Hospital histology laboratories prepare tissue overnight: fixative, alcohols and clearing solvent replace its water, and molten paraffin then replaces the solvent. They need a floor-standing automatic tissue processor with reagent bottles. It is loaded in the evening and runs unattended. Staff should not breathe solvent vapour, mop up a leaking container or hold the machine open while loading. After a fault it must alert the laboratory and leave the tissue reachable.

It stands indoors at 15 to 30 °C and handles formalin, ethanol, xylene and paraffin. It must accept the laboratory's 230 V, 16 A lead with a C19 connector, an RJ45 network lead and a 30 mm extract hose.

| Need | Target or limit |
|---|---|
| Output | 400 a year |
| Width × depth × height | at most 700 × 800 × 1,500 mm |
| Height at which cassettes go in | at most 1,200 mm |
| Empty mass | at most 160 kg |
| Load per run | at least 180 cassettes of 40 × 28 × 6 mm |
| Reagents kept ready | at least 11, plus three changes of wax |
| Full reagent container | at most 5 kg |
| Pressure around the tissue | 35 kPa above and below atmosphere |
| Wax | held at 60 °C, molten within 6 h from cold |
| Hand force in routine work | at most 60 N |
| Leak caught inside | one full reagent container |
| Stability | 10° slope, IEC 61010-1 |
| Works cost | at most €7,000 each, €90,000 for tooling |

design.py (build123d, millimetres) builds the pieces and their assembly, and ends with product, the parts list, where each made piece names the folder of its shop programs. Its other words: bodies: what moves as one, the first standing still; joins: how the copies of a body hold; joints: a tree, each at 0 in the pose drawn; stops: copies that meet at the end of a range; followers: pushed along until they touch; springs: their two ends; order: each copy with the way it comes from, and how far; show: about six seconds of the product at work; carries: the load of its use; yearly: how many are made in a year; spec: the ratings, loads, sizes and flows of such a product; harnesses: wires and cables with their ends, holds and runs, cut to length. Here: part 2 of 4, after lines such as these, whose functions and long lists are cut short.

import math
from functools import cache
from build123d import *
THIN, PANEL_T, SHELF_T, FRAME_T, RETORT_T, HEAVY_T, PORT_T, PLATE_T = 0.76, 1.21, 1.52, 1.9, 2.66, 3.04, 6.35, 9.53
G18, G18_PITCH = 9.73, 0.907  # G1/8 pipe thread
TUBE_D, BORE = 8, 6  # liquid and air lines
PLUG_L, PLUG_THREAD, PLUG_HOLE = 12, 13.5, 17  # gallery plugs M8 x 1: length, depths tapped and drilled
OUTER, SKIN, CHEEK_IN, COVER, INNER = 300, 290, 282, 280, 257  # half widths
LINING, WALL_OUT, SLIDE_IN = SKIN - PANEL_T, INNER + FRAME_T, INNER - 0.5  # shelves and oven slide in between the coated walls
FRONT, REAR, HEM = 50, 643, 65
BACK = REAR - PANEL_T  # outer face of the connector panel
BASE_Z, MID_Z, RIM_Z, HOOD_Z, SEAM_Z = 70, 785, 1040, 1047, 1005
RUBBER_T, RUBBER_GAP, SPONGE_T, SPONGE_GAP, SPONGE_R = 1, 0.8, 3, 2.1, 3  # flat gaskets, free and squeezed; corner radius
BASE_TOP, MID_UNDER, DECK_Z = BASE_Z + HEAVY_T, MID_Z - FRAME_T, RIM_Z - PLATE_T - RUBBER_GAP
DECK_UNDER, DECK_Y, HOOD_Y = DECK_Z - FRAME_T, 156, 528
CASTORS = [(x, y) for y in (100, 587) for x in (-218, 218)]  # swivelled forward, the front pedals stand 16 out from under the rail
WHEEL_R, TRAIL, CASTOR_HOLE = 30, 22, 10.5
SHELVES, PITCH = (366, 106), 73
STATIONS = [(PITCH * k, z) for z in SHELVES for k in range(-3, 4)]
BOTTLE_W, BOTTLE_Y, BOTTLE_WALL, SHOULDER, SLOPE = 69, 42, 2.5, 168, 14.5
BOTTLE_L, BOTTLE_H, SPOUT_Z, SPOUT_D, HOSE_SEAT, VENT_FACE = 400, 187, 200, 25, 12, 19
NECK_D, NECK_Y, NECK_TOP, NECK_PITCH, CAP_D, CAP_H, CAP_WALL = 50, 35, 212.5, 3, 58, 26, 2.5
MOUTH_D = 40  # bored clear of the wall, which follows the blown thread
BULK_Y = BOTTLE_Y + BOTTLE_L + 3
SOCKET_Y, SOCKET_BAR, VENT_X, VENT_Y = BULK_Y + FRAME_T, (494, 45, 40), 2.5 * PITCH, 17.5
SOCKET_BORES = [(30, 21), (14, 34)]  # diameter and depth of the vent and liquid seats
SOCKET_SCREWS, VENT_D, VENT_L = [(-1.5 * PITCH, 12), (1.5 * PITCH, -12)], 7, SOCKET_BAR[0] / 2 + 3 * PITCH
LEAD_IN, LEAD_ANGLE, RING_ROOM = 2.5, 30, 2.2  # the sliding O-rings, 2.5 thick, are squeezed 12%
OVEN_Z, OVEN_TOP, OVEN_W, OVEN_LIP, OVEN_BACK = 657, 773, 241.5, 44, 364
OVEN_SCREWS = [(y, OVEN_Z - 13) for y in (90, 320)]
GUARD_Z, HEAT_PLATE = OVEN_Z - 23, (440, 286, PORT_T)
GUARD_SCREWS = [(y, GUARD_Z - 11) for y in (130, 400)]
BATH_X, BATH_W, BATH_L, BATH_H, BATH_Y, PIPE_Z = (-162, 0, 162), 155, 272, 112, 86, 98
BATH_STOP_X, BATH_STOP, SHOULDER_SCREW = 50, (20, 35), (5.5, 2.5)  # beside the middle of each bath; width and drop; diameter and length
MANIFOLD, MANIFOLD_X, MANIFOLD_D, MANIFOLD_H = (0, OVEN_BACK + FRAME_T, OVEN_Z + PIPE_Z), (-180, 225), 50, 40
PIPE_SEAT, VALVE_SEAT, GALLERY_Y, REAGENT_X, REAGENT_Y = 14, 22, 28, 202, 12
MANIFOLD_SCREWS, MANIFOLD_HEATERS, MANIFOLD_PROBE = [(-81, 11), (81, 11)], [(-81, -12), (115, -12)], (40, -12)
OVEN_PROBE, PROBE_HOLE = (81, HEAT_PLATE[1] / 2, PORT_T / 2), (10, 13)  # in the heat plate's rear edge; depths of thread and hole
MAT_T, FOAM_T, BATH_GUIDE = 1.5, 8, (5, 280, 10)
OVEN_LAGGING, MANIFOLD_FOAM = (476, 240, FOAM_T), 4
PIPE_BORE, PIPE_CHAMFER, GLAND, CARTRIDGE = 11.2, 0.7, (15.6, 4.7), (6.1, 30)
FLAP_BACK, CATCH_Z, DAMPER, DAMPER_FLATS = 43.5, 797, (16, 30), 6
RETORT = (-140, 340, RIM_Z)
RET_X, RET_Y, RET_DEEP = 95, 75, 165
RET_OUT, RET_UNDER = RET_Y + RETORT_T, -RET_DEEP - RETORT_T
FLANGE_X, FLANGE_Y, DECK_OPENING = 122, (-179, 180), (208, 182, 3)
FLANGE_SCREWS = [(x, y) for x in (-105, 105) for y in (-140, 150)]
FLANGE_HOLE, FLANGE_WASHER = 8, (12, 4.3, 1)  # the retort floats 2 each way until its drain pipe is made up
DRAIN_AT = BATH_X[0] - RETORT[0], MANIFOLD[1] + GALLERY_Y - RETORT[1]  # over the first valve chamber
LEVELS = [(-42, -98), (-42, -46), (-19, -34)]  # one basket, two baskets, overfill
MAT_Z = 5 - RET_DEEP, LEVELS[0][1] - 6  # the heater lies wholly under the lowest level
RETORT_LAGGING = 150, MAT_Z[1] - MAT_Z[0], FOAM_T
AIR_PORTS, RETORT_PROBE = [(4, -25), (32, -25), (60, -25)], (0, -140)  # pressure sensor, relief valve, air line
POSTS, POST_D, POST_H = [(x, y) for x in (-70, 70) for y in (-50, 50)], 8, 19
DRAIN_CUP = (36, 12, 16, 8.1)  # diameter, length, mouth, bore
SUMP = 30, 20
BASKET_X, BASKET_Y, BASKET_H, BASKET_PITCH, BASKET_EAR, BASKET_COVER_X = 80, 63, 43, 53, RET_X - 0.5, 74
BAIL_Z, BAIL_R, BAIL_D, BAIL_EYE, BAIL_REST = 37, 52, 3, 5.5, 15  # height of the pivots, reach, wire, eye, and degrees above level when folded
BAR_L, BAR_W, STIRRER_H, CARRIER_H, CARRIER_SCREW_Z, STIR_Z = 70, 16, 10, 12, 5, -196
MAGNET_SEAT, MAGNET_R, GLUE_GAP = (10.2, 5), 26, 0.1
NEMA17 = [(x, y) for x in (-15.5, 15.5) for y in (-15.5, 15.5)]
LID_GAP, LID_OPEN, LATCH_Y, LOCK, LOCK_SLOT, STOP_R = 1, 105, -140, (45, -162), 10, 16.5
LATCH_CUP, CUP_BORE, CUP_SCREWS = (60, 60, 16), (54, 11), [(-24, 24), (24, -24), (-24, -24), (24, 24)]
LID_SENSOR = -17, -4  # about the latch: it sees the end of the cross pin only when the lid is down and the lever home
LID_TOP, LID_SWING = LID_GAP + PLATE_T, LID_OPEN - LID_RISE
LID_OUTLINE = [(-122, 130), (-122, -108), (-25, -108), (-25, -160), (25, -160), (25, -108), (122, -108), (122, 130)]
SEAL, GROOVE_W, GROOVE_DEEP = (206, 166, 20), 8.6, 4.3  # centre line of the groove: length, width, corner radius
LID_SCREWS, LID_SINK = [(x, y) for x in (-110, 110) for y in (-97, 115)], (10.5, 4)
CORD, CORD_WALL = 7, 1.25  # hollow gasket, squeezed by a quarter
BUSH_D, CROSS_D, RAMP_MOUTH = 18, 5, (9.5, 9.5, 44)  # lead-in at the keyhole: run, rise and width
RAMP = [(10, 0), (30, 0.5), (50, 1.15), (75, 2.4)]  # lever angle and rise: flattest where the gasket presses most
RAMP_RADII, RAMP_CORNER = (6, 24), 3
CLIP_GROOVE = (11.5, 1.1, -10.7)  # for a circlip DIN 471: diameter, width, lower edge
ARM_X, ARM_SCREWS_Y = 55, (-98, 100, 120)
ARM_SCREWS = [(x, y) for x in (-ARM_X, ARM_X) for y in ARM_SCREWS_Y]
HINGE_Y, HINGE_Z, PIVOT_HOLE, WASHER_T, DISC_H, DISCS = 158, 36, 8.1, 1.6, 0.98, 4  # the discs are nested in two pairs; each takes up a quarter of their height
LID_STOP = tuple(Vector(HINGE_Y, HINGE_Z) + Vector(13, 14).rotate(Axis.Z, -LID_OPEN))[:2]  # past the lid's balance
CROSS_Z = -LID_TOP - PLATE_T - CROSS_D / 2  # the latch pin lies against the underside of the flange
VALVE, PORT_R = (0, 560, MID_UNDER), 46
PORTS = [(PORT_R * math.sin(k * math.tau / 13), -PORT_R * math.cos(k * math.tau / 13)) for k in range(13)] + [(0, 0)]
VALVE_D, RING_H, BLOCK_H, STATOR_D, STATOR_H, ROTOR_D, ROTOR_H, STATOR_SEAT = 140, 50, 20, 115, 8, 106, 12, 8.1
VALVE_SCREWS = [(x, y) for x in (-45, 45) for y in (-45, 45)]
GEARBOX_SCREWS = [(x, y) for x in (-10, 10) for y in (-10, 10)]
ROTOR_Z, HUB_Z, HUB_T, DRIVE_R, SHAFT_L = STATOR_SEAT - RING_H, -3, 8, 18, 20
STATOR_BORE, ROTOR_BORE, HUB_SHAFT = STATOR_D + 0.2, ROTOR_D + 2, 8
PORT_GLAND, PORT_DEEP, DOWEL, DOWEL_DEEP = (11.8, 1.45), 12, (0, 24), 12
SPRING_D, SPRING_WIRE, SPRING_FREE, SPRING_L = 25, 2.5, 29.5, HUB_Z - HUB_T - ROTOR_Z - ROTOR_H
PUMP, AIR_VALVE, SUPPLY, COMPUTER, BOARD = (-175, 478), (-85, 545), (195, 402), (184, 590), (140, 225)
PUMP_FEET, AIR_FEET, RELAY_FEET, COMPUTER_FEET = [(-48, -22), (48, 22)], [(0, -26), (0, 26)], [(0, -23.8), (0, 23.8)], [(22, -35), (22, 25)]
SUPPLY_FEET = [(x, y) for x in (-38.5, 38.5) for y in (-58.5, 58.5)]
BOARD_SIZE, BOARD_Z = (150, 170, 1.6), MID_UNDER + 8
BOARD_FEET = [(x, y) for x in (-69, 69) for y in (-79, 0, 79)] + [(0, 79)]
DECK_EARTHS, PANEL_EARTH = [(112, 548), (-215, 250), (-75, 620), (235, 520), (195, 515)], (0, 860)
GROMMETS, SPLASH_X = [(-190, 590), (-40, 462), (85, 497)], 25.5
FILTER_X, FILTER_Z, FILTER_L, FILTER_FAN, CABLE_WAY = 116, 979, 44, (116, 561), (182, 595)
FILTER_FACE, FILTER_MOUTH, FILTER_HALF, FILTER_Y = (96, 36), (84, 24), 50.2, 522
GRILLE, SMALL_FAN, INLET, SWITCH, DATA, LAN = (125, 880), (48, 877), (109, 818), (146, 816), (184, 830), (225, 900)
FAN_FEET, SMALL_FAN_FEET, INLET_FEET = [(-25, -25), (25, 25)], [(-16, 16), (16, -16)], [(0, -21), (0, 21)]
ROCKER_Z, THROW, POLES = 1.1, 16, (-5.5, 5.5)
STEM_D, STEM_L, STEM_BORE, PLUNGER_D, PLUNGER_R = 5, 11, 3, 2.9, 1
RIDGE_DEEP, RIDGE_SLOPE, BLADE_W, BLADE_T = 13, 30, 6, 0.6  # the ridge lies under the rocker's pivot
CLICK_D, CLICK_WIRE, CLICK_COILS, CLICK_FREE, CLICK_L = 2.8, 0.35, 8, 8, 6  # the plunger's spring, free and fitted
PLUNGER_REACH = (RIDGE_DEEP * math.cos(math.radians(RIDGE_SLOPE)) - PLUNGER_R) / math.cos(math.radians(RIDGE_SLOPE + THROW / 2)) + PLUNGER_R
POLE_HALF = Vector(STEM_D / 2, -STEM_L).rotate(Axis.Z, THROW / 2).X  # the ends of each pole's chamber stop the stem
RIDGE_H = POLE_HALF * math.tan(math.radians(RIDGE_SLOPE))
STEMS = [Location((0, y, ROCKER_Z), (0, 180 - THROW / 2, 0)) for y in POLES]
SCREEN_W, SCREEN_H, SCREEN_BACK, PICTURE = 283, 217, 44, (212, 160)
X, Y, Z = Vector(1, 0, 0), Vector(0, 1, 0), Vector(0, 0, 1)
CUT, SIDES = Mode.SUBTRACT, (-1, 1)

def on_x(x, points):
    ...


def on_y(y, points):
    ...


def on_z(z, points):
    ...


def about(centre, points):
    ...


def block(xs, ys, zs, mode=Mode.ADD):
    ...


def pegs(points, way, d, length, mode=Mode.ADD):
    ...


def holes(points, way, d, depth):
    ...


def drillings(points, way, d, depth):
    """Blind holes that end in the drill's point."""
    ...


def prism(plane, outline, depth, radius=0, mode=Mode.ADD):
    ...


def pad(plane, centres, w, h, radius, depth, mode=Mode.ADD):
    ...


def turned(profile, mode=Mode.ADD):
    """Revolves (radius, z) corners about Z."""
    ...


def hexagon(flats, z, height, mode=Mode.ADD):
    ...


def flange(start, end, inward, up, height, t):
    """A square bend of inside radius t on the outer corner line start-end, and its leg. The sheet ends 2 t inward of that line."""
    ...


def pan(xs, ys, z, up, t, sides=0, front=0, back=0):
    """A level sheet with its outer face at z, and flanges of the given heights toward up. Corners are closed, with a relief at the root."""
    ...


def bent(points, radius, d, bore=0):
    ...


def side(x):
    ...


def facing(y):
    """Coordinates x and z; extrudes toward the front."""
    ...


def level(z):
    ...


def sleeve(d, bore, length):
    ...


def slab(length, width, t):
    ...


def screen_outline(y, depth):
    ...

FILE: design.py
def make_cap():
    r, neck, skirt = CAP_D / 2 - 0.4, NECK_D / 2, CAP_WALL - CAP_H
    plug = MOUTH_D / 2 - 0.1  # carries the liner
    with BuildPart() as cap:
        turned([(0, CAP_WALL), (r - 0.4, CAP_WALL), (r, skirt), (neck, skirt), (neck, 0), (plug, 0), (plug - 0.4, -3), (plug - 1.4, -3), (plug - 1.5, 0), (0, 0)])
        fillet(cap.edges().sort_by(Axis.Z)[-1], 2.5)
        with Locations((0, 0, skirt)), PolarLocations(r - 0.6, 12):  # grip ribs
            Cone(1.1, 0.7, CAP_H - 4, align=(Align.CENTER, Align.CENTER, Align.MIN))
    return cap.part


def make_connector():
    """Liquid passes through the tip; air leaves between the two O-rings."""
    vent, tip = (d / 2 - RING_ROOM for d, _ in SOCKET_BORES)
    with BuildPart() as connector:
        turned([(4.06, 0), (5.8, 0), (6.1, 16), (10.7, 16), (11, -1.5), (12.3, -1.5), (12.4, 0), (18, 0), (18, 3),
                (14.8, 3), (14.8, 11), (vent, 11), (vent, 14.4), (14.8, 14.4), (14.8, 16.2), (12, VENT_FACE),
                (6.8, VENT_FACE), (6.8, 30), (tip, 30), (tip, 33.4), (6.8, 33.4), (6.8, 35.5), (5.8, 37), (3.2, 37), (2.9, HOSE_SEAT), (3.95, HOSE_SEAT)])
        holes([(s * 8.6, 0, 15) for s in SIDES], Z, 2.5, 5)
    return connector.part


DIP_HOSE = [(0, 10, 0), (0, -45, 0), (0, -45, 6 - SPOUT_Z)], 30, TUBE_D, BORE


def make_dip_hose():
    with BuildPart() as hose:
        bent(*DIP_HOSE)
    return hose.part


def make_socket_rail():
    length, depth, height = SOCKET_BAR
    seats = [(x, 0) for x, _ in STATIONS[:7]]
    with BuildPart() as rail:
        block((-length / 2, length / 2), (0, depth), (-height / 2, height / 2))
        for (d, deep), mouth in zip(SOCKET_BORES, (0, SOCKET_BORES[0][1])):
            holes(on_y(0, seats), Y, d, deep)
            with Locations(*spots(on_y(mouth, seats), Y)):  # lead-ins for the O-rings
                Cone(d / 2 + LEAD_IN * math.tan(math.radians(LEAD_ANGLE)), d / 2, LEAD_IN, align=(Align.CENTER, Align.CENTER, Align.MIN), mode=CUT)
        ports = on_y(depth, seats + [(s * VENT_X, 0) for s in SIDES])
        drillings(ports, -Y, 8.8, depth - VENT_Y)
        holes(ports, -Y, G18, 8)
        holes([(-length / 2, VENT_Y, 0)], X, VENT_D, VENT_L)  # vent gallery
        holes([(-length / 2, VENT_Y, 0)], X, 8, PLUG_THREAD)
        holes(on_y(0, SOCKET_SCREWS), Y, 4.2, 13)
        holes(on_y(0, SOCKET_SCREWS), Y, 5, 10)
    return rail.part


# ---------------------------------------------------------------- Paraffin oven
def make_oven_floor():
    edge, rear = INNER - 3 * FRAME_T, MANIFOLD[1]
    with BuildPart() as floor:
        pan((-SLIDE_IN, SLIDE_IN), (OVEN_LIP, rear - 2 * FRAME_T), OVEN_Z, -Z, FRAME_T, sides=22, front=48)
        flange((-edge, rear, OVEN_Z - FRAME_T), (edge, rear, OVEN_Z - FRAME_T), -Y, Z, 123, FRAME_T)
        holes([(x, rear, MANIFOLD[2]) for x in BATH_X], -Y, 12, FRAME_T)
        holes(on_y(rear, about((0, MANIFOLD[2]), MANIFOLD_SCREWS)), -Y, 5.5, FRAME_T)
        for s in SIDES:
            holes(on_x(s * SLIDE_IN, OVEN_SCREWS), -s * X, 4.5, FRAME_T)
    return floor.part


def make_heat_plate():
    """Spreads the mat's heat under the baths, so that sensor and thermostat also see the place of an empty one."""
    with BuildPart() as plate:
        add(slab(*HEAT_PLATE))
        probe_hole(OVEN_PROBE, -Y)
    return plate.part


def probe_hole(mouth, way):
    holes([mouth], way, 4, PROBE_HOLE[0])
    drillings([mouth], way, 3.3, PROBE_HOLE[1])


def make_oven_guard():
    """The ceiling of the bottle rack: it shuts in the oven's heater and its leads."""
    with BuildPart() as guard:
        pan((-SLIDE_IN, SLIDE_IN), (OVEN_LIP + FRAME_T + 0.5, BULK_Y - 0.5), GUARD_Z, -Z, THIN, sides=18, front=12, back=12)
        for s in SIDES:
            holes(on_x(s * SLIDE_IN, GUARD_SCREWS), -s * X, 4.5, THIN)
    return guard.part


def make_oven_hood():
    with BuildPart() as hood:
        pan((-OVEN_W, OVEN_W), (FRONT, OVEN_BACK - FRAME_T), OVEN_TOP, -Z, PANEL_T, sides=OVEN_TOP - OVEN_Z)
    return hood.part


def make_bath_guide():
    return slab(*BATH_GUIDE)


def make_bath():
    with BuildPart() as bath:
        pan((-BATH_W / 2, BATH_W / 2), (0, BATH_L), 0, Z, PANEL_T, sides=BATH_H)
    return bath.part


def make_bath_front():
    with BuildPart() as front:
        add(slab(BATH_W, PANEL_T, BATH_H))
        pad(facing(1), [(BATH_STOP_X, BATH_H)], BATH_STOP[0] + 6, 18, 3, 2, CUT)  # passes the stop
    return front.part


def make_bath_stop():
    """Hangs in the way of the bath's back wall; a finger swings it aside to take the bath out."""
    width, drop = BATH_STOP
    with BuildPart() as tab:
        prism(facing(0), [(-width / 2, 10), (-width / 2, -drop), (width / 2, -drop), (width / 2, 10)], FRAME_T, 4)
        holes([(0, 0, 0)], -Y, SHOULDER_SCREW[0] + 0.3, FRAME_T)
    return tab.part


def make_bath_back():
    with BuildPart() as back:
        add(slab(BATH_W, PANEL_T, BATH_H))
        holes([(0, -1, PIPE_Z)], Y, 10.2, 2)
    return back.part


BATH_PIPE = [(0, MANIFOLD[1] + PIPE_SEAT - BATH_Y, PIPE_Z), (0, BATH_L - 36, PIPE_Z), (0, BATH_L - 36, 5)], 25, 10, 8
BATH_GRIP = [(-45, 0, 0), (-45, -30, 0), (45, -30, 0), (45, 0, 0)], 12, 6


def make_bath_pipe():
    with BuildPart() as pipe:
        bent(*BATH_PIPE)
        chamfer([end.outer_wire().edge() for end in pipe.faces().filter_by(GeomType.PLANE)], PIPE_CHAMFER)
    return pipe.part


def make_bath_handle():
    with BuildPart() as handle:
        bent(*BATH_GRIP)
    return handle.part


MANIFOLD_PORTS = [((BATH_X[0], GALLERY_Y, MANIFOLD_H / 2), -Z), ((REAGENT_X, REAGENT_Y, -MANIFOLD_H / 2), Z)]  # retort and reagent line


def make_wax_manifold():
    """Reagents enter at one end of the gallery and leave for the retort at the other, so they flush all three wax valve chambers."""
    depth, mouth = MANIFOLD_D, [(MANIFOLD_X[1], GALLERY_Y, 0)]
    baths, valves = [(x, 0) for x in BATH_X], [(x, 0) for x in (*BATH_X, REAGENT_X)]
    with BuildPart() as manifold:
        block(MANIFOLD_X, (0, depth), (-MANIFOLD_H / 2, MANIFOLD_H / 2))
        holes(on_y(0, baths), Y, *GLAND)
        holes(on_y(0, baths), Y, PIPE_BORE, PIPE_SEAT)
        drillings(on_y(depth, valves), -Y, BORE, depth - REAGENT_Y)
        holes(on_y(depth, valves), -Y, 14.5, depth - VALVE_SEAT)
        holes(on_y(depth, valves), -Y, 16, 15)  # M16 x 1.5
        holes(mouth, -X, BORE, MANIFOLD_X[1] - BATH_X[0])
        drillings(mouth, -X, 7, PLUG_HOLE)
        holes(mouth, -X, 8, PLUG_THREAD)
        for port, way in MANIFOLD_PORTS:
            drillings([port], way, 8.8, MANIFOLD_H / 2)
            holes([port], way, G18, 8)
        holes(on_y(0, MANIFOLD_SCREWS), Y, 4.2, 13)
        holes(on_y(0, MANIFOLD_SCREWS), Y, 5, 10)
        holes(on_y(depth, MANIFOLD_HEATERS), -Y, *CARTRIDGE)
        probe_hole(*on_y(depth, [MANIFOLD_PROBE]), -Y)
    return manifold.part


LAGGING_X, MANIFOLD_LAGGING = sum(MANIFOLD_X) / 2, (MANIFOLD_X[1] - MANIFOLD_X[0], MANIFOLD_D, MANIFOLD_FOAM)
LAGGING_HOLES, LAGGING_HOLE = [(x - LAGGING_X, y - MANIFOLD_D / 2) for (x, y, _), _ in MANIFOLD_PORTS], 17


def make_manifold_lagging():
    with BuildPart() as lagging:
        add(slab(*MANIFOLD_LAGGING))
        holes(on_z(0, LAGGING_HOLES), Z, LAGGING_HOLE, MANIFOLD_FOAM)
    return lagging.part


def make_oven_lagging():
    return slab(*OVEN_LAGGING)


# ---------------------------------------------------------------- Retort
def make_retort():
    with BuildPart() as retort:
        pan((-RET_X, RET_X), (-RET_OUT, RET_OUT), RET_UNDER, Z, RETORT_T, front=-RET_UNDER - PLATE_T, back=-RET_UNDER - PLATE_T)
        with BuildSketch(level(RET_UNDER)), Locations(DRAIN_AT):
            SlotOverall(*SUMP)
        extrude(amount=RETORT_T, mode=CUT)
    return retort.part


def make_retort_end():
    with BuildPart() as end:
        block((-RET_X - RETORT_T, -RET_X), (-RET_OUT, RET_OUT), (RET_UNDER, -PLATE_T))
    return end.part


def make_sensor_wall():
    with BuildPart() as wall:
        block((RET_X, RET_X + PORT_T), (-RET_OUT, RET_OUT), (RET_UNDER, -PLATE_T))
        holes(on_x(RET_X, LEVELS), X, 12, PORT_T)  # M12 x 1
        holes(on_x(RET_X, AIR_PORTS), X, G18, PORT_T)
        holes(on_x(RET_X, [RETORT_PROBE]), X, 4, PORT_T)
    return wall.part


def flange_blank():
    with BuildPart() as plate:
        pad(Plane.XY, [(0, sum(FLANGE_Y) / 2)], 2 * FLANGE_X, FLANGE_Y[1] - FLANGE_Y[0], 6, -PLATE_T)
        pad(Plane.XY, [(0, 0)], 2 * RET_X, 2 * RET_Y, 5, -PLATE_T, CUT)
        pad(Plane.XY, [(0, LATCH_Y)], 10, 48, 4, -PLATE_T, CUT)  # keyhole of the latch
        holes([(0, LATCH_Y, 0)], -Z, 20, PLATE_T)
        holes(on_z(0, FLANGE_SCREWS), -Z, FLANGE_HOLE, PLATE_T)
        holes(on_z(0, [LOCK]), -Z, 12, PLATE_T)  # M12 x 1
    return plate.part


CUP_HOLES = on_z(-PLATE_T, about((0, LATCH_Y), CUP_SCREWS))


def make_retort_flange():
    (run, rise, width), (inner, outer) = RAMP_MOUTH, RAMP_RADII
    with BuildPart() as ramp:
        for angle, height in RAMP:
            with BuildSketch(Plane.XZ.rotated((0, 0, -angle))), Locations((inner, height)):
                RectangleRounded(outer - inner, PLATE_T, RAMP_CORNER, align=(Align.MIN, Align.MAX))
        loft()
    with BuildPart() as plate:
        add(flange_blank())
        with Locations((0, LATCH_Y, -PLATE_T)), PolarLocations(0, 2):  # the latch pin rides these ramps and draws the lid down
            add(ramp.part, mode=CUT)
        prism(facing(LATCH_Y + width / 2), [(-run, -PLATE_T), (run, -PLATE_T), (0, rise - PLATE_T)], width, mode=CUT)
        drillings(CUP_HOLES, Z, 2.5, 7.5)
        holes(CUP_HOLES, Z, 3, 5.5)
    return plate.part


def make_deck_gasket():
    """Seals the flange to the deck and to the latch cup."""
    with BuildPart() as gasket:
        pad(Plane.XY, [(0, sum(FLANGE_Y) / 2)], 2 * FLANGE_X, FLANGE_Y[1] - FLANGE_Y[0], 6, RUBBER_T)
        pad(Plane.XY, [(2, 0)], *DECK_OPENING, RUBBER_T, CUT)
        holes([(0, LATCH_Y, 0)], Z, CUP_BORE[0], RUBBER_T)
        holes(on_z(0, [LOCK]), Z, 25, RUBBER_T)
        holes(on_z(0, FLANGE_SCREWS + about((0, LATCH_Y), CUP_SCREWS)), Z, 5, RUBBER_T)
    return gasket.part


def make_latch_cup():
    """Closes the keyhole from below, and carries the latch's sensor."""
    with BuildPart() as cup:
        add(slab(*LATCH_CUP))
        holes([(0, 0, LATCH_CUP[2])], -Z, *CUP_BORE)
        holes(on_z(0, CUP_SCREWS), Z, 3.4, LATCH_CUP[2])
        holes(on_z(0, [LID_SENSOR]), Z, 12, LATCH_CUP[2])  # M12 x 1
    return cup.part


def make_drain_cup():
    d, length, mouth, bore = DRAIN_CUP
    with BuildPart() as cup:
        turned([(mouth / 2, 0), (d / 2, 0), (d / 2, -length), (bore / 2, -length), (bore / 2, (bore - mouth) / 2)])
    return cup.part


DRAIN_FOOT = MANIFOLD[2] + MANIFOLD_H / 2 + 3 - RIM_Z
DRAIN_L = round(RET_UNDER - 4 - DRAIN_FOOT)


def make_drain_pipe():
    return sleeve(TUBE_D, BORE, DRAIN_L)


def make_sieve():
    """Lies in the sump, and lifts out by its tab."""
    edge = SUMP[1] / 2 - 0.3
    with BuildPart() as sieve:
        with BuildSketch():
            SlotOverall(*[size - 0.6 for size in SUMP])
            with Locations((0, -1.2)), GridLocations(3.2, 3.2, 5, 4):
                Circle(1, mode=CUT)
        extrude(amount=THIN)
        block((-5.5, 5.5), (edge - 2 * THIN, edge), (0, THIN), CUT)
        flange((-4.5, edge, 0), (4.5, edge, 0), -Y, Z, 18, THIN)
    return sieve.part


def make_basket_post():
    return sleeve(POST_D, 0, POST_H)


def make_retort_lagging():
    return slab(*RETORT_LAGGING)


AXLE_PROFILE = [(0, 0), (7, 0), (7, 2), (3.9, 2), (3.9, 14), (2.9, 15), (0, 15)]


def make_stirrer_axle():
    with BuildPart() as axle:
        turned(AXLE_PROFILE)
    return axle.part


def make_stirrer():
    with BuildPart() as stirrer:
        add(slab(BAR_L, BAR_W, STIRRER_H))
        holes([(0, 0, 0)], Z, 8, STIRRER_H)
        for d, depth in (MAGNET_SEAT, (3.4, STIRRER_H)):
            holes([(s * MAGNET_R, 0, 0) for s in SIDES], Z, d, depth)
    return stirrer.part


def make_magnet_carrier():
    """Turns the stirrer through the floor of the retort."""
    with BuildPart() as carrier:
        add(slab(BAR_L, BAR_W, CARRIER_H))
        holes([(0, 0, 0)], Z, 5, CARRIER_H)
        holes([(s * MAGNET_R, 0, CARRIER_H) for s in SIDES], -Z, *MAGNET_SEAT)
        holes([(0, 0, CARRIER_SCREW_Z)], Y, 4, BAR_W / 2)
    return carrier.part


def make_stirrer_bracket():
    with BuildPart() as bracket:
        pan((-45, 45), (-24, 24), STIR_Z, Z, FRAME_T, sides=RET_UNDER - STIR_Z)
        holes([(0, 0, STIR_Z)], Z, 22.2, FRAME_T)
        holes(on_z(STIR_Z, NEMA17), Z, 3.4, FRAME_T)  # NEMA 17 face
    return bracket.part


def make_basket():
    """Takes 100 cassettes of 40 x 28 x 6 on end, in four rows. Its ears guide it 10 clear of the level prisms, and locate the cover."""
    columns = range(-66, 67, 12)
    with BuildPart() as basket:
        pan((-BASKET_X, BASKET_X), (-BASKET_Y, BASKET_Y), 0, Z, THIN, BASKET_H, BASKET_H, BASKET_H)
        ear = [(BASKET_COVER_X + 0.5, 4), (BASKET_X, 4), (BASKET_EAR, 18), (BASKET_EAR, BASKET_H + 7), (BASKET_COVER_X + 0.5, BASKET_H + 7)]
        for s in SIDES:
            for y in (BASKET_Y, THIN - BASKET_Y):
                prism(facing(y), [(s * x, z) for x, z in ear][::s], THIN)
        holes([(x, y, 0) for x in columns for y in (-40, -26, -12, 12, 26, 40)], Z, 8.5, THIN)
        pad(facing(BASKET_Y), [(x, 21) for x in columns], 5, 28, 2, 2 * BASKET_Y, CUT)
        holes([(-BASKET_X, 0, BAIL_Z)], X, BAIL_EYE, 2 * BASKET_X)
    return basket.part


BASKET_GRIP = [(s * x, y, 0) for s in SIDES for x, y in [(BASKET_X + 6, BAIL_R), (BASKET_X + 6, 0), (BASKET_X - 8, 0)][::s]], 5, BAIL_D


def make_basket_handle():
    """A folding bail, sprung into the basket's end walls."""
    with BuildPart() as handle:
        bent(*BASKET_GRIP)
    return handle.part


def make_basket_cover():
    """Its long edges turn down over the basket and its corners guide it; its ends turn up to carry the folded bail and the next basket."""
    half, rest = BASKET_Y + THIN + 0.4, BAIL_Z + BAIL_R * math.sin(math.radians(BAIL_REST)) - BAIL_D / 2 - BASKET_H
    flat = BASKET_COVER_X - 2 * THIN
    with BuildPart() as cover:
        pan((-52, 52), (-half, half), THIN, -Z, THIN, front=8, back=8)
        block((-flat, flat), (-60, 60), (0, THIN))
        pad(Plane.XY, [(s * (flat - 9), 0) for s in SIDES], 18, 2 * RET_Y - 1, 4, THIN)
        for s in SIDES:
            x = s * BASKET_COVER_X
            flange((x, -58, 0), (x, 58, 0), -s * X, Z, rest, THIN)
            block((x, x - s * THIN), (-42, 42), (rest, BASKET_PITCH - BASKET_H))
        holes([(x, y, 0) for x in range(-60, 61, 20) for y in range(-48, 49, 24)], Z, 8.5, THIN)
    return cover.part


# ---------------------------------------------------------------- Lid, hinge and latch
def seal_line(offset):
    """Length, width and corner radius of a line that runs so far outside the middle of the groove."""
    return SEAL[0] + 2 * offset, SEAL[1] + 2 * offset, SEAL[2] + offset


def lid_blank():
    with BuildPart() as blank:
        prism(Plane.XY, LID_OUTLINE, PLATE_T, 6)
    return blank.part


def make_lid_plate():
    with BuildPart() as plate:
        add(lid_blank())
        with BuildSketch():
            RectangleRounded(*seal_line(GROOVE_W / 2))
            RectangleRounded(*seal_line(-GROOVE_W / 2), mode=CUT)
        extrude(amount=GROOVE_DEEP, mode=CUT)
        holes([(0, LATCH_Y, 0)], Z, BUSH_D, PLATE_T)
        holes([(0, LATCH_Y + STOP_R, 0)], Z, 4, PLATE_T)
        holes(on_z(0, LID_SCREWS), Z, 4.5, PLATE_T)
        holes(on_z(0, ARM_SCREWS), Z, 5.5, PLATE_T)
        holes(on_z(0, LID_SCREWS + ARM_SCREWS), Z, *LID_SINK)
    return plate.part


def arm_blank():
    y, z, top = HINGE_Y, HINGE_Z, LID_TOP + 28
    with BuildPart() as blank:
        prism(side(-PLATE_T / 2), [(-105, LID_TOP), (128, LID_TOP), (y + 4, z - 10), (y + 10, z - 4), (y + 10, z + 18), (y - 10, z + 18), (100, top), (-60, top), (-105, top - 8)], PLATE_T, 2)
        holes([(-PLATE_T / 2, y, z)], X, PIVOT_HOLE, PLATE_T)
    return blank.part


def make_hinge_arm():
    """Stiffens the lid; its horn meets the stop pin."""
    screws = [(0, y, LID_TOP) for y in ARM_SCREWS_Y]
    with BuildPart() as arm:
        add(arm_blank())
        drillings(screws, Z, 4.2, 15)
        holes(screws, Z, 5, 12)
    return arm.part


def make_hinge_lug():
    front, back, top = HINGE_Y - 14, HINGE_Y + 20, HINGE_Z + 11
    with BuildPart() as lug:
        prism(side(-PLATE_T / 2), [(front - 4, 0), (back - 8, 0), (back, top - 17), (back - 11, top), (front, top)], PLATE_T, 2)
        holes([(-PLATE_T / 2, HINGE_Y, HINGE_Z)], X, PIVOT_HOLE, PLATE_T)
        holes(on_x(-PLATE_T / 2, [LID_STOP]), X, 6, PLATE_T)
    return lug.part


LATCH_PROFILE = [(0, -30), (5, -30), (5.97, -29), (5.97, 3), (10, 3), (10, 6), (6, 6), (6, 23), (5, 24), (0, 24)]

def make_latch_shaft():
    d, width, z = CLIP_GROOVE
    with BuildPart() as shaft:
        turned(LATCH_PROFILE)
        turned([(d / 2, z), (7, z), (7, z + width), (d / 2, z + width)], CUT)
        holes([(-8, 0, CROSS_Z)], X, CROSS_D, 16)
    return shaft.part


def make_lever():
    lock = [(Vector(LOCK) - LATCH_Y * Y).rotate(Axis.Z, a) for a in (LOCK_SLOT / 2, LOCK_SLOT)]
    with BuildPart() as grip:
        prism(side(-17), [(-44, 1), (-10, 1), (-10, 28), (-26, 26), (-44, 12)], 119)
        fillet([e for e in grip.edges() if e.center().Z > 1.5], 4)
        holes([(x, -50, 36) for x in (38, 60, 82)], Y, 26, 50)  # finger grooves
    with BuildPart() as lever:
        prism(side(-19), [(-30, 1), (12, 1), (12, 32), (-16, 32), (-30, 22)], 38)
        fillet([e for e in lever.edges() if e.center().Z > 1.5], 5)
        pegs([(0, 0, 1)], Z, 39, 12)
        add(grip.part)
        holes([(0, 0, 1)], Z, 26, 5)
        turned(LATCH_PROFILE, CUT)  # cast on the knurled end of the shaft
        block((-25, 2), (-2, 25), (1, 7), CUT)  # a quarter turn round the stop pin
        pegs([lock[1] + Z], Z, 18, 13)
        with BuildSketch(level(1)):  # takes the lock pin, also when the lever is not quite home
            SlotCenterPoint(*lock, 8)
        extrude(amount=9, mode=CUT)
    return lever.part


# ---------------------------------------------------------------- Rotary valve
def make_valve_ring():
    with BuildPart() as ring:
        add(sleeve(VALVE_D, ROTOR_BORE, RING_H))
        holes([(0, 0, 0)], Z, STATOR_BORE, STATOR_SEAT)
        holes(on_z(0, VALVE_SCREWS), Z, 5.5, RING_H)
    return ring.part


def make_port_block():
    with BuildPart() as ports:
        add(sleeve(VALVE_D, 0, BLOCK_H))
        holes(on_z(0, PORTS), Z, BORE, BLOCK_H)
        holes(on_z(BLOCK_H, PORTS), -Z, *PORT_GLAND)
        drillings(on_z(BLOCK_H, [DOWEL]), -Z, 4, DOWEL_DEEP)
        drillings(on_z(0, PORTS), Z, 8.8, PORT_DEEP)
        holes(on_z(0, PORTS), Z, G18, 8)
        holes(on_z(0, VALVE_SCREWS), Z, 5, BLOCK_H)
    return ports.part


def make_fixed_disc():
    with BuildPart() as disc:
        add(sleeve(STATOR_D, 0, STATOR_H))
        holes(on_z(0, PORTS), Z, BORE, STATOR_H)
        holes(on_z(0, [DOWEL]), Z, 4.6, 4.5)
    return disc.part


def make_rotor_disc():
    with BuildPart() as rotor:
        add(sleeve(ROTOR_D, 0, ROTOR_H))
        with BuildSketch():  # joins the centre port to one bottle port
            SlotCenterPoint((0, -PORT_R / 2), (0, 0), BORE + 1)
        extrude(amount=5, mode=CUT)
        with BuildSketch():  # relief groove: pressure cannot creep under the disc and lift it
            SlotCenterPoint((0, -PORT_R / 2 - 5), (0, 0), 24)
            SlotCenterPoint((0, -PORT_R / 2 - 5), (0, 0), 18, mode=CUT)
        extrude(amount=2, mode=CUT)
        holes([(s * DRIVE_R, 0, ROTOR_H) for s in SIDES], -Z, 5.8, 6)
    return rotor.part


HUB_PROFILE = [(0, 0), (24, 0), (24, -HUB_T), (9, -HUB_T), (9, -22), (0, -22)]
HUB_BORE = 17


def make_valve_hub():
    with BuildPart() as hub:
        turned(HUB_PROFILE)
        holes([(0, 0, 0)], -Z, HUB_SHAFT, HUB_BORE)
        holes([(s * DRIVE_R, 0, 0) for s in SIDES], -Z, 5, HUB_T)
        holes([(0, 0, -HUB_T / 2)], Y, 4, 24)
    return hub.part


def make_valve_spring():
    return sleeve(SPRING_D, SPRING_D - 2 * SPRING_WIRE, SPRING_L)


def make_controller_board():
    with BuildPart() as board:
        add(slab(*BOARD_SIZE))
        holes(on_z(0, BOARD_FEET), Z, 3.2, BOARD_SIZE[2])
    return board.part


# ---------------------------------------------------------------- Standard parts and bought units
O = [(0, 0, 0)]


def button_screw(d, length):
    with BuildPart() as screw:
        turned([(0, -length), (0.39 * d, -length), (d / 2, 0.12 * d - length), (d / 2, 0), (0.95 * d, 0), (0.95 * d, 0.08 * d), (0.8 * d, 0.3 * d), (0.4 * d, 0.55 * d), (0, 0.55 * d)])
        hexagon(0.62 * d, 0.2 * d, d, CUT)
    return screw.part


def cap_screw(d, length):
    with BuildPart() as screw:
        pegs(O, -Z, d, length)
        pegs(O, Z, 1.5 * d + 1, d)
        hexagon(round(0.78 * d), d / 2, d, CUT)
    return screw.part


def tapping_screw(d, length):
    with BuildPart() as screw:
        turned([(0, -length), (0.1 * d, -length), (d / 2, 0.8 * d - length), (d / 2, 0), (0.95 * d, 0), (0.95 * d, 0.48 * d), (0.63 * d, 0.83 * d), (0, 0.83 * d)])
    return screw.part


def nut(d, flats, height):
    with BuildPart() as piece:
        hexagon(flats, 0, height)
        holes(O, Z, d, height)
    return piece.part


def make_earth_nut():
    with BuildPart() as piece:
        add(nut(4, 7, 4))
        add(sleeve(8, 4, 0.6))
    return piece.part


def spring_pin(d, length):
    """ISO 8752"""
    with BuildPart() as pin:
        pegs(O, Z, d, length)
        chamfer(pin.edges().filter_by(GeomType.CIRCLE), d / 10)
        holes(O, Z, 0.6 * d, length)
        block((-0.06 * d, 0.06 * d), (-d, 0), (0, length), CUT)
    return pin.part


def stud(d, length, foot_d, foot_h):
    with BuildPart() as piece:
        pegs(O, Z, d, length)
        pegs(O, Z, foot_d, foot_h)
    return piece.part


def make_circlip():
    """DIN 471"""
    r = CLIP_GROOVE[0] / 2
    with BuildPart() as clip:
        with BuildSketch():
            with Locations((0, 0.4)):
                Circle(r + 1.4)
            with Locations((0, -r)):
                Rectangle(10, 7)
            Circle(r + 3.3, mode=Mode.INTERSECT)
            Circle(r, mode=CUT)
            with Locations((0, -r)):
                Rectangle(3.3, 8, mode=CUT)
        extrude(amount=1)
        holes([(s * 3.3, -6.5, 0) for s in SIDES], Z, 1.7, 1)
    return clip.part


def make_lid_gasket():
    """Stretched round the inner wall of its groove."""
    length, width, radius = seal_line((CORD - GROOVE_W) / 2 - 0.04)
    with BuildPart() as gasket:
        with BuildLine() as path:
            FilletPolyline(*[(u * length / 2, v * width / 2) for u, v in ((-1, -1), (1, -1), (1, 1), (-1, 1))], radius=radius, close=True)
        with BuildSketch(Plane(path.wire() @ 0, z_dir=path.wire() % 0)):
            Circle(CORD / 2)
            Circle(CORD / 2 - CORD_WALL, mode=CUT)
        sweep(path=path.wire())
        holes([(length / 2, 0, 0)], X, 1, CORD)  # vent
    return gasket.part


def set_screw(d, length):
    with BuildPart() as screw:
        pegs(O, -Z, d, length)
        hexagon(d / 2, 0, -2, CUT)
    return screw.part


def o_ring(bore, cord):
    with BuildPart() as ring:
        Torus((bore + cord) / 2, cord / 2)
    return ring.part


def screw_in(d, thread, flats, body, height, bore=0, tip=0):
    """A fitting, sensor or valve with a male thread under its hexagon."""
    with BuildPart() as unit:
        pegs(O, -Z, d, thread)
        hexagon(flats, 0, 5)
        pegs(O, Z, body, height)
        if tip:
            pegs([(0, 0, -thread)], -Z, d / 2, tip)
        if bore:
            holes([(0, 0, -thread)], Z, bore, thread + height)
    return unit.part


def make_fitting():
    with BuildPart() as fitting:
        add(screw_in(G18, 6, 14, 13.8, 21, BORE))
        holes([(0, 0, 3)], Z, 8, 18)
    return fitting.part


def make_flap_magnet():
    with BuildPart() as magnet:
        pegs(O, Z, 20, FRONT - FLAP_BACK)
        pegs(O, -Z, 4, 6)
    return magnet.part


def make_plug():
    with BuildPart() as plug:
        pegs(O, -Z, 8, PLUG_L)
        pegs(O, Z, 12, 3)
        hexagon(4, 0, 3, CUT)
    return plug.part


def make_latch_bush():
    with BuildPart() as bush:
        turned([(6, 3), (12, 3), (12, 0), (9, 0), (9, -9), (6, -9)])
        rims = bush.edges().filter_by(GeomType.CIRCLE).group_by(Axis.Z)
        chamfer(rims[0] + rims[-1], 0.4)
    return bush.part


def clinch_nut(d, hole, body, height):
    with BuildPart() as piece:
        turned([(d / 2, height), (body / 2, height), (body / 2, 0), (hole / 2, 0), (hole / 2, -0.9), (d / 2, -0.9)])
    return piece.part


def make_tie_mount():
    with BuildPart() as mount:
        pad(Plane.XY, [(0, 0)], 19, 19, 2, 1.5)
        pad(Plane.XY, [(0, 0)], 9, 6, 1, 4.5)
        block((-2, 2), (-5, 5), (1.5, 3.2), CUT)
    return mount.part


def grommet(hole, wall, panel=2):
    r, lip = hole / 2, -panel - 2.2
    with BuildPart() as ring:
        turned([(r - wall, 2.2), (r + wall, 2.2), (r + wall, 0), (r, 0), (r, -panel), (r + 0.45 * wall, -panel), (r, lip), (r - wall, lip)])
    return ring.part


def make_stop_screw():
    """DIN 923"""
    d, length = SHOULDER_SCREW
    with BuildPart() as screw:
        turned([(0, -6), (2, -6), (2, 0), (d / 2, 0), (d / 2, length), (4.25, length), (4.25, length + 2.4), (0, length + 2.4)])
        block((-5, 5), (-0.6, 0.6), (length + 1.2, length + 3), CUT)
    return screw.part


def make_flap_damper():
    with BuildPart() as damper:
        pegs(O, -Z, *DAMPER)
        holes(O, -Z, 8.1, 20.1)
    return damper.part


def make_flap_pin():
    with BuildPart() as shaft:
        pegs([(0, 0, -20)], Z, 8, 32)
        for s in SIDES:
            block((s * DAMPER_FLATS / 2, s * 5), (-5, 5), (WASHER_T, 12), CUT)
    return shaft.part


def make_carbon_filter():
    with BuildPart() as cartridge:
        pad(facing(0), [(0, 0)], *FILTER_FACE, 1, FILTER_L)
        pad(facing(0), [(0, 0)], *FILTER_MOUTH, 3, 12, CUT)
        block((-1.5, 1.5), (-12, 0), (-FILTER_MOUTH[1] / 2, FILTER_MOUTH[1] / 2))  # pull tab
    return cartridge.part


AXLE = (TRAIL, 0, WHEEL_R - BASE_Z)


def make_castor():
    with BuildPart() as castor:
        with Locations(Location(AXLE, (90, 0, 0))):
            Cylinder(WHEEL_R + 2.5, 53)
        fillet(castor.edges().filter_by(GeomType.CIRCLE), 1.5)
        block((-40, 80), (-30, 30), (-80, AXLE[2] - 8), CUT)
        for s in SIDES:
            holes([Vector(AXLE) + s * 8.5 * Y], s * Y, 2 * WHEEL_R + 2, 20)
        pegs([(0, 0, -5)], -Z, 17, 25)
        holes(O, -Z, 10.1, 26)
        block((34, 68), (-8, 8), (-16.5, -13))  # brake pedal
        holes([Vector(AXLE) - 10 * Y], Y, 6.2, 20)
    return castor.part


def make_castor_stem():
    with BuildPart() as pin:
        pegs([(0, 0, -25)], Z, 10, 50)
        hexagon(17, -5, 5)
    return pin.part


def make_castor_wheels():
    with BuildPart() as wheels:
        for s in SIDES:
            pegs([Vector(AXLE) + s * 8.8 * Y], s * Y, 2 * WHEEL_R, 18.2)
        fillet(wheels.edges().filter_by(GeomType.CIRCLE), 2.5)
        pegs([Vector(AXLE) - 10 * Y], Y, 6, 20)
    return wheels.part


def make_screen_glass():
    with BuildPart() as glass:
        screen_outline(3, 3)
        pad(facing(3), [(0, SCREEN_H / 2 - 3)], *PICTURE, 0.5, 3, CUT)
    return glass.part


def make_display():
    with BuildPart() as display:
        pad(facing(3), [(0, SCREEN_H / 2 - 3)], *PICTURE, 0.5, 3)
        pad(facing(15), [(0, SCREEN_H / 2 - 3)], 236, 180, 2, 12)
        block((36, 90), (15, 36), (66, 170))
    return display.part


def make_liquid_valve():
    with BuildPart() as valve:
        add(screw_in(16, 12, 22, 14, 12))
        pegs([(0, 0, 10)], Z, 32, 32)
        holes([(0, 0, -12)], Z, 9.2, 31)
    return valve.part


def make_valve_plunger():
    with BuildPart() as plunger:
        pegs([(0, 0, 15)], -Z, 9, 15 + MANIFOLD_D - VALVE_SEAT)
    return plunger.part


def make_lock_solenoid():
    with BuildPart() as solenoid:
        add(screw_in(12, 9, 20, 19, 40))
        pegs(O, -Z, 10, 17)  # the nose with the wiper stands clear of spills on the flange
        holes([(0, 0, -17)], Z, 6.2, 47)
    return solenoid.part


def motor_shaft(d, flat, length):
    with BuildPart() as shaft:
        pegs([(0, 0, -8)], Z, d, length + 8)
        block((-d, d), (flat, d), (4, length), CUT)
    return shaft.part


def make_stirrer_motor():
    with BuildPart() as motor:
        pad(Plane.XY, [(0, 0)], 42, 42, 4, -34)
        pegs(O, Z, 22, 2)
        holes([(0, 0, 2)], -Z, 5.2, 10.2)
        holes(on_z(0, NEMA17), -Z, 3, 5)
    return motor.part


def make_valve_motor():
    with BuildPart() as motor:
        pegs(O, -Z, 36, 36)
        pad(level(-36), [(0, 0)], 42, 42, 4, -55)
        pegs(O, Z, 20, 2)
        holes([(0, 0, 2)], -Z, 8.2, 10.2)
        holes(on_z(0, GEARBOX_SCREWS), -Z, 3, 5)
    return motor.part


PUMP_PORTS, AIR_VALVE_PORTS = [(20, -12), (20, 12)], [(-12, -10), (-12, 10), (12, -10), (12, 10)]


def make_air_pump():
    with BuildPart() as pump:
        pad(Plane.XY, [(0, 0)], 110, 58, 5, 4)
        holes(on_z(0, PUMP_FEET), Z, 4.5, 4)
        pad(Plane.XY, [(12, 0)], 52, 52, 8, 60)
        pegs([(-10, 0, 22)], -X, 34, 45)
        pegs(on_z(60, PUMP_PORTS), Z, 14, 10)
        holes(on_z(55, PUMP_PORTS), Z, BORE, 15)
    return pump.part


def make_air_valve():
    with BuildPart() as valve:
        pad(Plane.XY, [(0, 0)], 24, 64, 4, 4)
        holes(on_z(0, AIR_FEET), Z, 4.5, 4)
        pad(Plane.XY, [(0, 0)], 44, 38, 2, 40)
        pegs([(-50, 0, 20)], X, 30, 100)  # one coil for pressure, one for vacuum
        pegs(on_z(40, AIR_VALVE_PORTS), Z, 14, 10)
        holes(on_z(35, AIR_VALVE_PORTS), Z, BORE, 15)
    return valve.part


RELIEF_OUTLET = 0, -20, 24


def make_relief_valve():
    with BuildPart() as valve:
        add(screw_in(G18, 6, 14, 13, 32))
        pegs([RELIEF_OUTLET], Y, 12, 20)
    return valve.part


def make_retort_heater():
    with BuildPart() as mat:
        block((-RET_X - RETORT_T - MAT_T, 90), (-RET_OUT - MAT_T, RET_OUT + MAT_T), MAT_Z)
        block((-RET_X - RETORT_T, 90), (-RET_OUT, RET_OUT), MAT_Z, CUT)
        block((62, 86), (RET_OUT, RET_OUT + 9), (MAT_Z[1] - 24, MAT_Z[1]))  # thermostat and fuse, on the edge that would fall dry first
        block((62, 86), (-RET_OUT - 6, -RET_OUT), (MAT_Z[1] - 12, MAT_Z[1]))  # sensor
    return mat.part


def make_oven_heater():
    with BuildPart() as mat:
        block((-220, 220), (-130, 140), (-MAT_T, 0))
        block((-12, 12), (115, 140), (-9, 0))  # thermostat and fuse
    return mat.part


def fan(size, depth, ear, pitch, hole):
    with BuildPart() as unit:
        pad(Plane.XY, [(0, 0)], size, size, 4, ear)
        pegs(O, Z, size - 0.4, depth)
        holes(O, Z, size - 3, depth)
        holes([(x * pitch / 2, y * pitch / 2, 0) for x in SIDES for y in SIDES], Z, hole, ear)
        pegs([(0, 0, 1)], Z, size / 2, depth - 1)
        with Locations((0, 0, depth / 2)), PolarLocations(0.36 * size, 5):
            Box(0.23 * size, 1, 0.7 * depth, rotation=(30, 0, 0))
    return unit.part


def make_supply():
    with BuildPart() as supply:
        add(slab(97, 159, 30))
        block((-50, 50), (62.5, 80), (18, 30), CUT)
        holes(on_z(0, SUPPLY_FEET), Z, 3, 3)
    return supply.part


def make_relay():
    with BuildPart() as relay:
        add(slab(45, 60, 23))
        pad(level(3), [(0, s * 28) for s in SIDES], 10, 19, 4, 20, CUT)
        holes(on_z(0, RELAY_FEET), Z, 4.5, 3)
    return relay.part


def network_jack(plane):
    """RJ45"""
    pad(plane, [(0, 0)], 11.9, 7, 0.3, -12, CUT)
    pad(plane, [(0, 4)], 6, 5, 0.3, -12, CUT)


def make_computer():
    nose, z = BACK - COMPUTER[1], DATA[1] - MID_Z
    with BuildPart() as computer:
        block((-15, 15), (-50, 45), (0, 76))
        block((15, 29), (-45, 35), (0, 3))
        holes(on_z(0, COMPUTER_FEET), Z, 4.5, 3)
        block((-9, 9), (45, nose), (z - 17.5, z + 17.5))
        network_jack(Plane((-1.5, nose, z + 9), x_dir=Z, z_dir=Y))
        pad(facing(nose), [(s * 4.2, z - 8) for s in SIDES], 5.1, 12.5, 0.3, 9, CUT)  # USB-A
    return computer.part


def snap_body(length, width, depth):
    block((-length / 2, length / 2), (-width / 2, width / 2), (-depth, 0))
    for s in SIDES:
        prism(facing(4), [(s * length / 2, -FRAME_T), (s * (length / 2 + 0.8), -FRAME_T - 0.6), (s * length / 2, -11)][::-s], 8)


def make_network_socket():
    with BuildPart() as socket:
        add(slab(22, 17, 1.5))
        snap_body(19.7, 14.7, 30)
        network_jack(Plane((-1, 0, 1.5), x_dir=Y, z_dir=Z))
    return socket.part


def make_mains_switch():
    with BuildPart() as housing:
        pad(Plane.XY, [(0, 0)], 31, 25, 1, 2.2)
        snap_body(28.4, 21.7, 17)
        block((-13.1, 13.1), (-10.1, 10.1), (-6, 3), CUT)
        for y in POLES:
            block((-POLE_HALF, POLE_HALF), (y - BLADE_W / 2, y + BLADE_W / 2), (ROCKER_Z - RIDGE_DEEP - RIDGE_H - BLADE_T, 0), CUT)
        holes([(0, -10.6, ROCKER_Z)], Y, 1.3, 21.2)
    return housing.part


def make_rocker():
    with BuildPart() as rocker:
        prism(facing(10), [(-12, -2.5), (12, 0.8), (11.5, 6), (0, 2.6), (-12, 2.6)], 20)
        pegs([(0, -10.5, ROCKER_Z)], Y, 1.2, 21)
        with Locations(*STEMS):
            pegs(O, Z, STEM_D, STEM_L)
            holes(O, Z, STEM_BORE, STEM_L)
    return rocker.part


def make_switch_plunger():
    with BuildPart() as plunger:
        pegs([(0, 0, CLICK_L)], Z, PLUNGER_D, STEM_L - CLICK_L)
        pegs([(0, 0, STEM_L)], Z, 2 * PLUNGER_R, PLUNGER_REACH - PLUNGER_R - STEM_L)
        with Locations((0, 0, PLUNGER_REACH - PLUNGER_R)):
            Sphere(PLUNGER_R)
    return plunger.part


def make_contact_blade():
    ridge = [(POLE_HALF, -RIDGE_H), (0, 0), (-POLE_HALF, -RIDGE_H)]
    with BuildPart() as blade:
        prism(facing(BLADE_W / 2), ridge + about((0, -BLADE_T), ridge[::-1]), BLADE_W)
    return blade.part


def make_inlet():
    """IEC 60320 C20"""
    with BuildPart() as inlet:
        pad(Plane.XY, [(0, 0)], 31, 52, 5, 3)
        block((-12.3, 12.3), (-16.3, 16.3), (-22, 0))
        pad(level(3), [(0, 0)], 22, 29.5, 3, -22, CUT)
        for x, y in ((4, 6.5), (4, -6.5), (-4, 0)):
            block((x - 1, x + 1), (y - 2.4, y + 2.4), (-20, -3))
        holes(on_z(0, INLET_FEET), Z, 3.4, 3)
    return inlet.part


def make_fuse_holder():
    with BuildPart() as holder:
        turned([(0, 7), (9, 7), (11.3, 5), (11.3, 0), (8, 0), (8, -12), (6.5, -12), (6.5, -42), (0, -42)])
        block((-4.5, 4.5), (-0.8, 0.8), (5, 7), CUT)
        turned([(7.2, 6), (7.7, 6), (7.7, 7), (7.2, 7)], CUT)  # seam of the fuse carrier
    return holder.part


def make_alarm_socket():
    with BuildPart() as socket:
        turned([(0, 0), (7, 0), (7, -5), (7.5, -5), (7.5, 0.5), (9, 0.5), (9, 4), (10.5, 4), (11, 0), (8, 0), (8, -12), (7, -12), (7, -18), (0, -18)])
        with PolarLocations(4, 5, -30, 300):
            Hole(0.8, 6)
        block((-1.3, 1.3), (-7.2, -5), (-5, 0), CUT)  # keyway
    return socket.part


# ---------------------------------------------------------------- Places
def at(point, way=Z, x=None):
    return Plane(point, x_dir=x or (Y if way.X else X), z_dir=way).location


def spots(points, way=Z, x=None, within=Location()):
    return [within * at(p, way, x) for p in points]


def both_sides(x, points, out=1, within=Location()):
    return [place for s in SIDES for place in spots(on_x(s * x, points), s * out * X, within=within)]


def each(parents, *local):
    return [parent * place for parent in parents for place in local]


HOME, RET, VAL, MAN = Location(), Location(RETORT), Location(VALVE), Location(MANIFOLD)
LATCH = RET * Location((0, LATCH_Y, LID_TOP))
BOTTLES, BATHS = spots(on_y(BOTTLE_Y, STATIONS)), spots([(x, BATH_Y, OVEN_Z) for x in BATH_X])
RAILS = spots([(0, SOCKET_Y, z + SPOUT_Z) for z in SHELVES])
SPOUTS = each(BOTTLES, at((0, BOTTLE_L, SPOUT_Z), Y, -X))
BASKETS = spots([(0, 0, POST_H - RET_DEEP + k * BASKET_PITCH) for k in range(2)], within=RET)
WHEELS = spots(on_z(BASE_Z, CASTORS), Z, Y)
WALL_X, PLATE_Y = RET_X + PORT_T, BACK - FRAME_T
LIQUID_VALVES = spots([(x, MANIFOLD_D, 0) for x in (*BATH_X, REAGENT_X)], Y, within=MAN)
UNDER_OVEN = at((0, MANIFOLD[1] - HEAT_PLATE[1] / 2, OVEN_Z - FRAME_T - HEAT_PLATE[2]))
CUP = RET * at((0, LATCH_Y, -PLATE_T - RUBBER_GAP - LATCH_CUP[2]))
MAINS_SWITCH = at(*on_y(BACK, [SWITCH]), Y, -Z)
STOP_PIVOTS = [(x + BATH_STOP_X, FRONT, CATCH_Z) for x in BATH_X]

TIES = {  # cable tie mounts: place, up, and the way of the bundle
    "supply front": ((INNER, 350, 850), -X, Y), "supply back": ((INNER, 490, 830), -X, Y), "rear front": ((INNER, 270, 880), -X, Y), "rear back": ((INNER, 480, 940), -X, Y),
    "sensors": ((SPLASH_X, 215, 965), -X, Y), "lid": ((-60, 150, MID_Z), Z, -X), "air": ((-2, 400, MID_Z), Z, Y), "pump": ((-70, 500, MID_Z), Z, -X),
    "oven": ((-40, 390, MID_Z), Z, Y), "relays": ((88, 335, MID_Z), Z, Y), "fan": ((FILTER_X, 450, DECK_UNDER), -Z, Y), "computer": ((INNER, 420, 890), -X, Y),
    "valves": ((120, 465, MID_UNDER), -Z, X), "heater": ((30, 425, GUARD_Z), Z, -Y),
}
TIE_SHEETS = {INNER: "Right wall", SPLASH_X: "Splash wall", MID_Z: "Middle deck", MID_UNDER: "Middle deck", DECK_UNDER: "Top deck", GUARD_Z: "Oven guard"}
EARTHS = {  # the foot of each earth stud, the height at which its ring terminals lie, and their number; the incoming earth has a stud to itself
    "main": (at((*DECK_EARTHS[0], MID_UNDER)), FRAME_T, 1), "by retort": (at((*DECK_EARTHS[1], MID_UNDER), Z, Y), FRAME_T, 1),
    "by panel": (at((*DECK_EARTHS[2], MID_UNDER)), FRAME_T, 1), "under deck": (at((*DECK_EARTHS[3], MID_Z), -Z, -X), FRAME_T, 2),
    "supply": (at((*DECK_EARTHS[4], MID_UNDER), Z, -X), FRAME_T, 1),
    "panel": (at((PANEL_EARTH[0], BACK, PANEL_EARTH[1]), -Y, -Z), FRAME_T, 1), "retort": (RET * at((-45, 0, STIR_Z + 14), -X, -Y), 1, 1),
    "oven": (at((236, MANIFOLD[1], 710), Y, -Z), 1, 1), "rear": (at((215, BACK, 700), -Y, -Z), 1, 1),
}
STUDS = [foot for foot, *_ in EARTHS.values()]
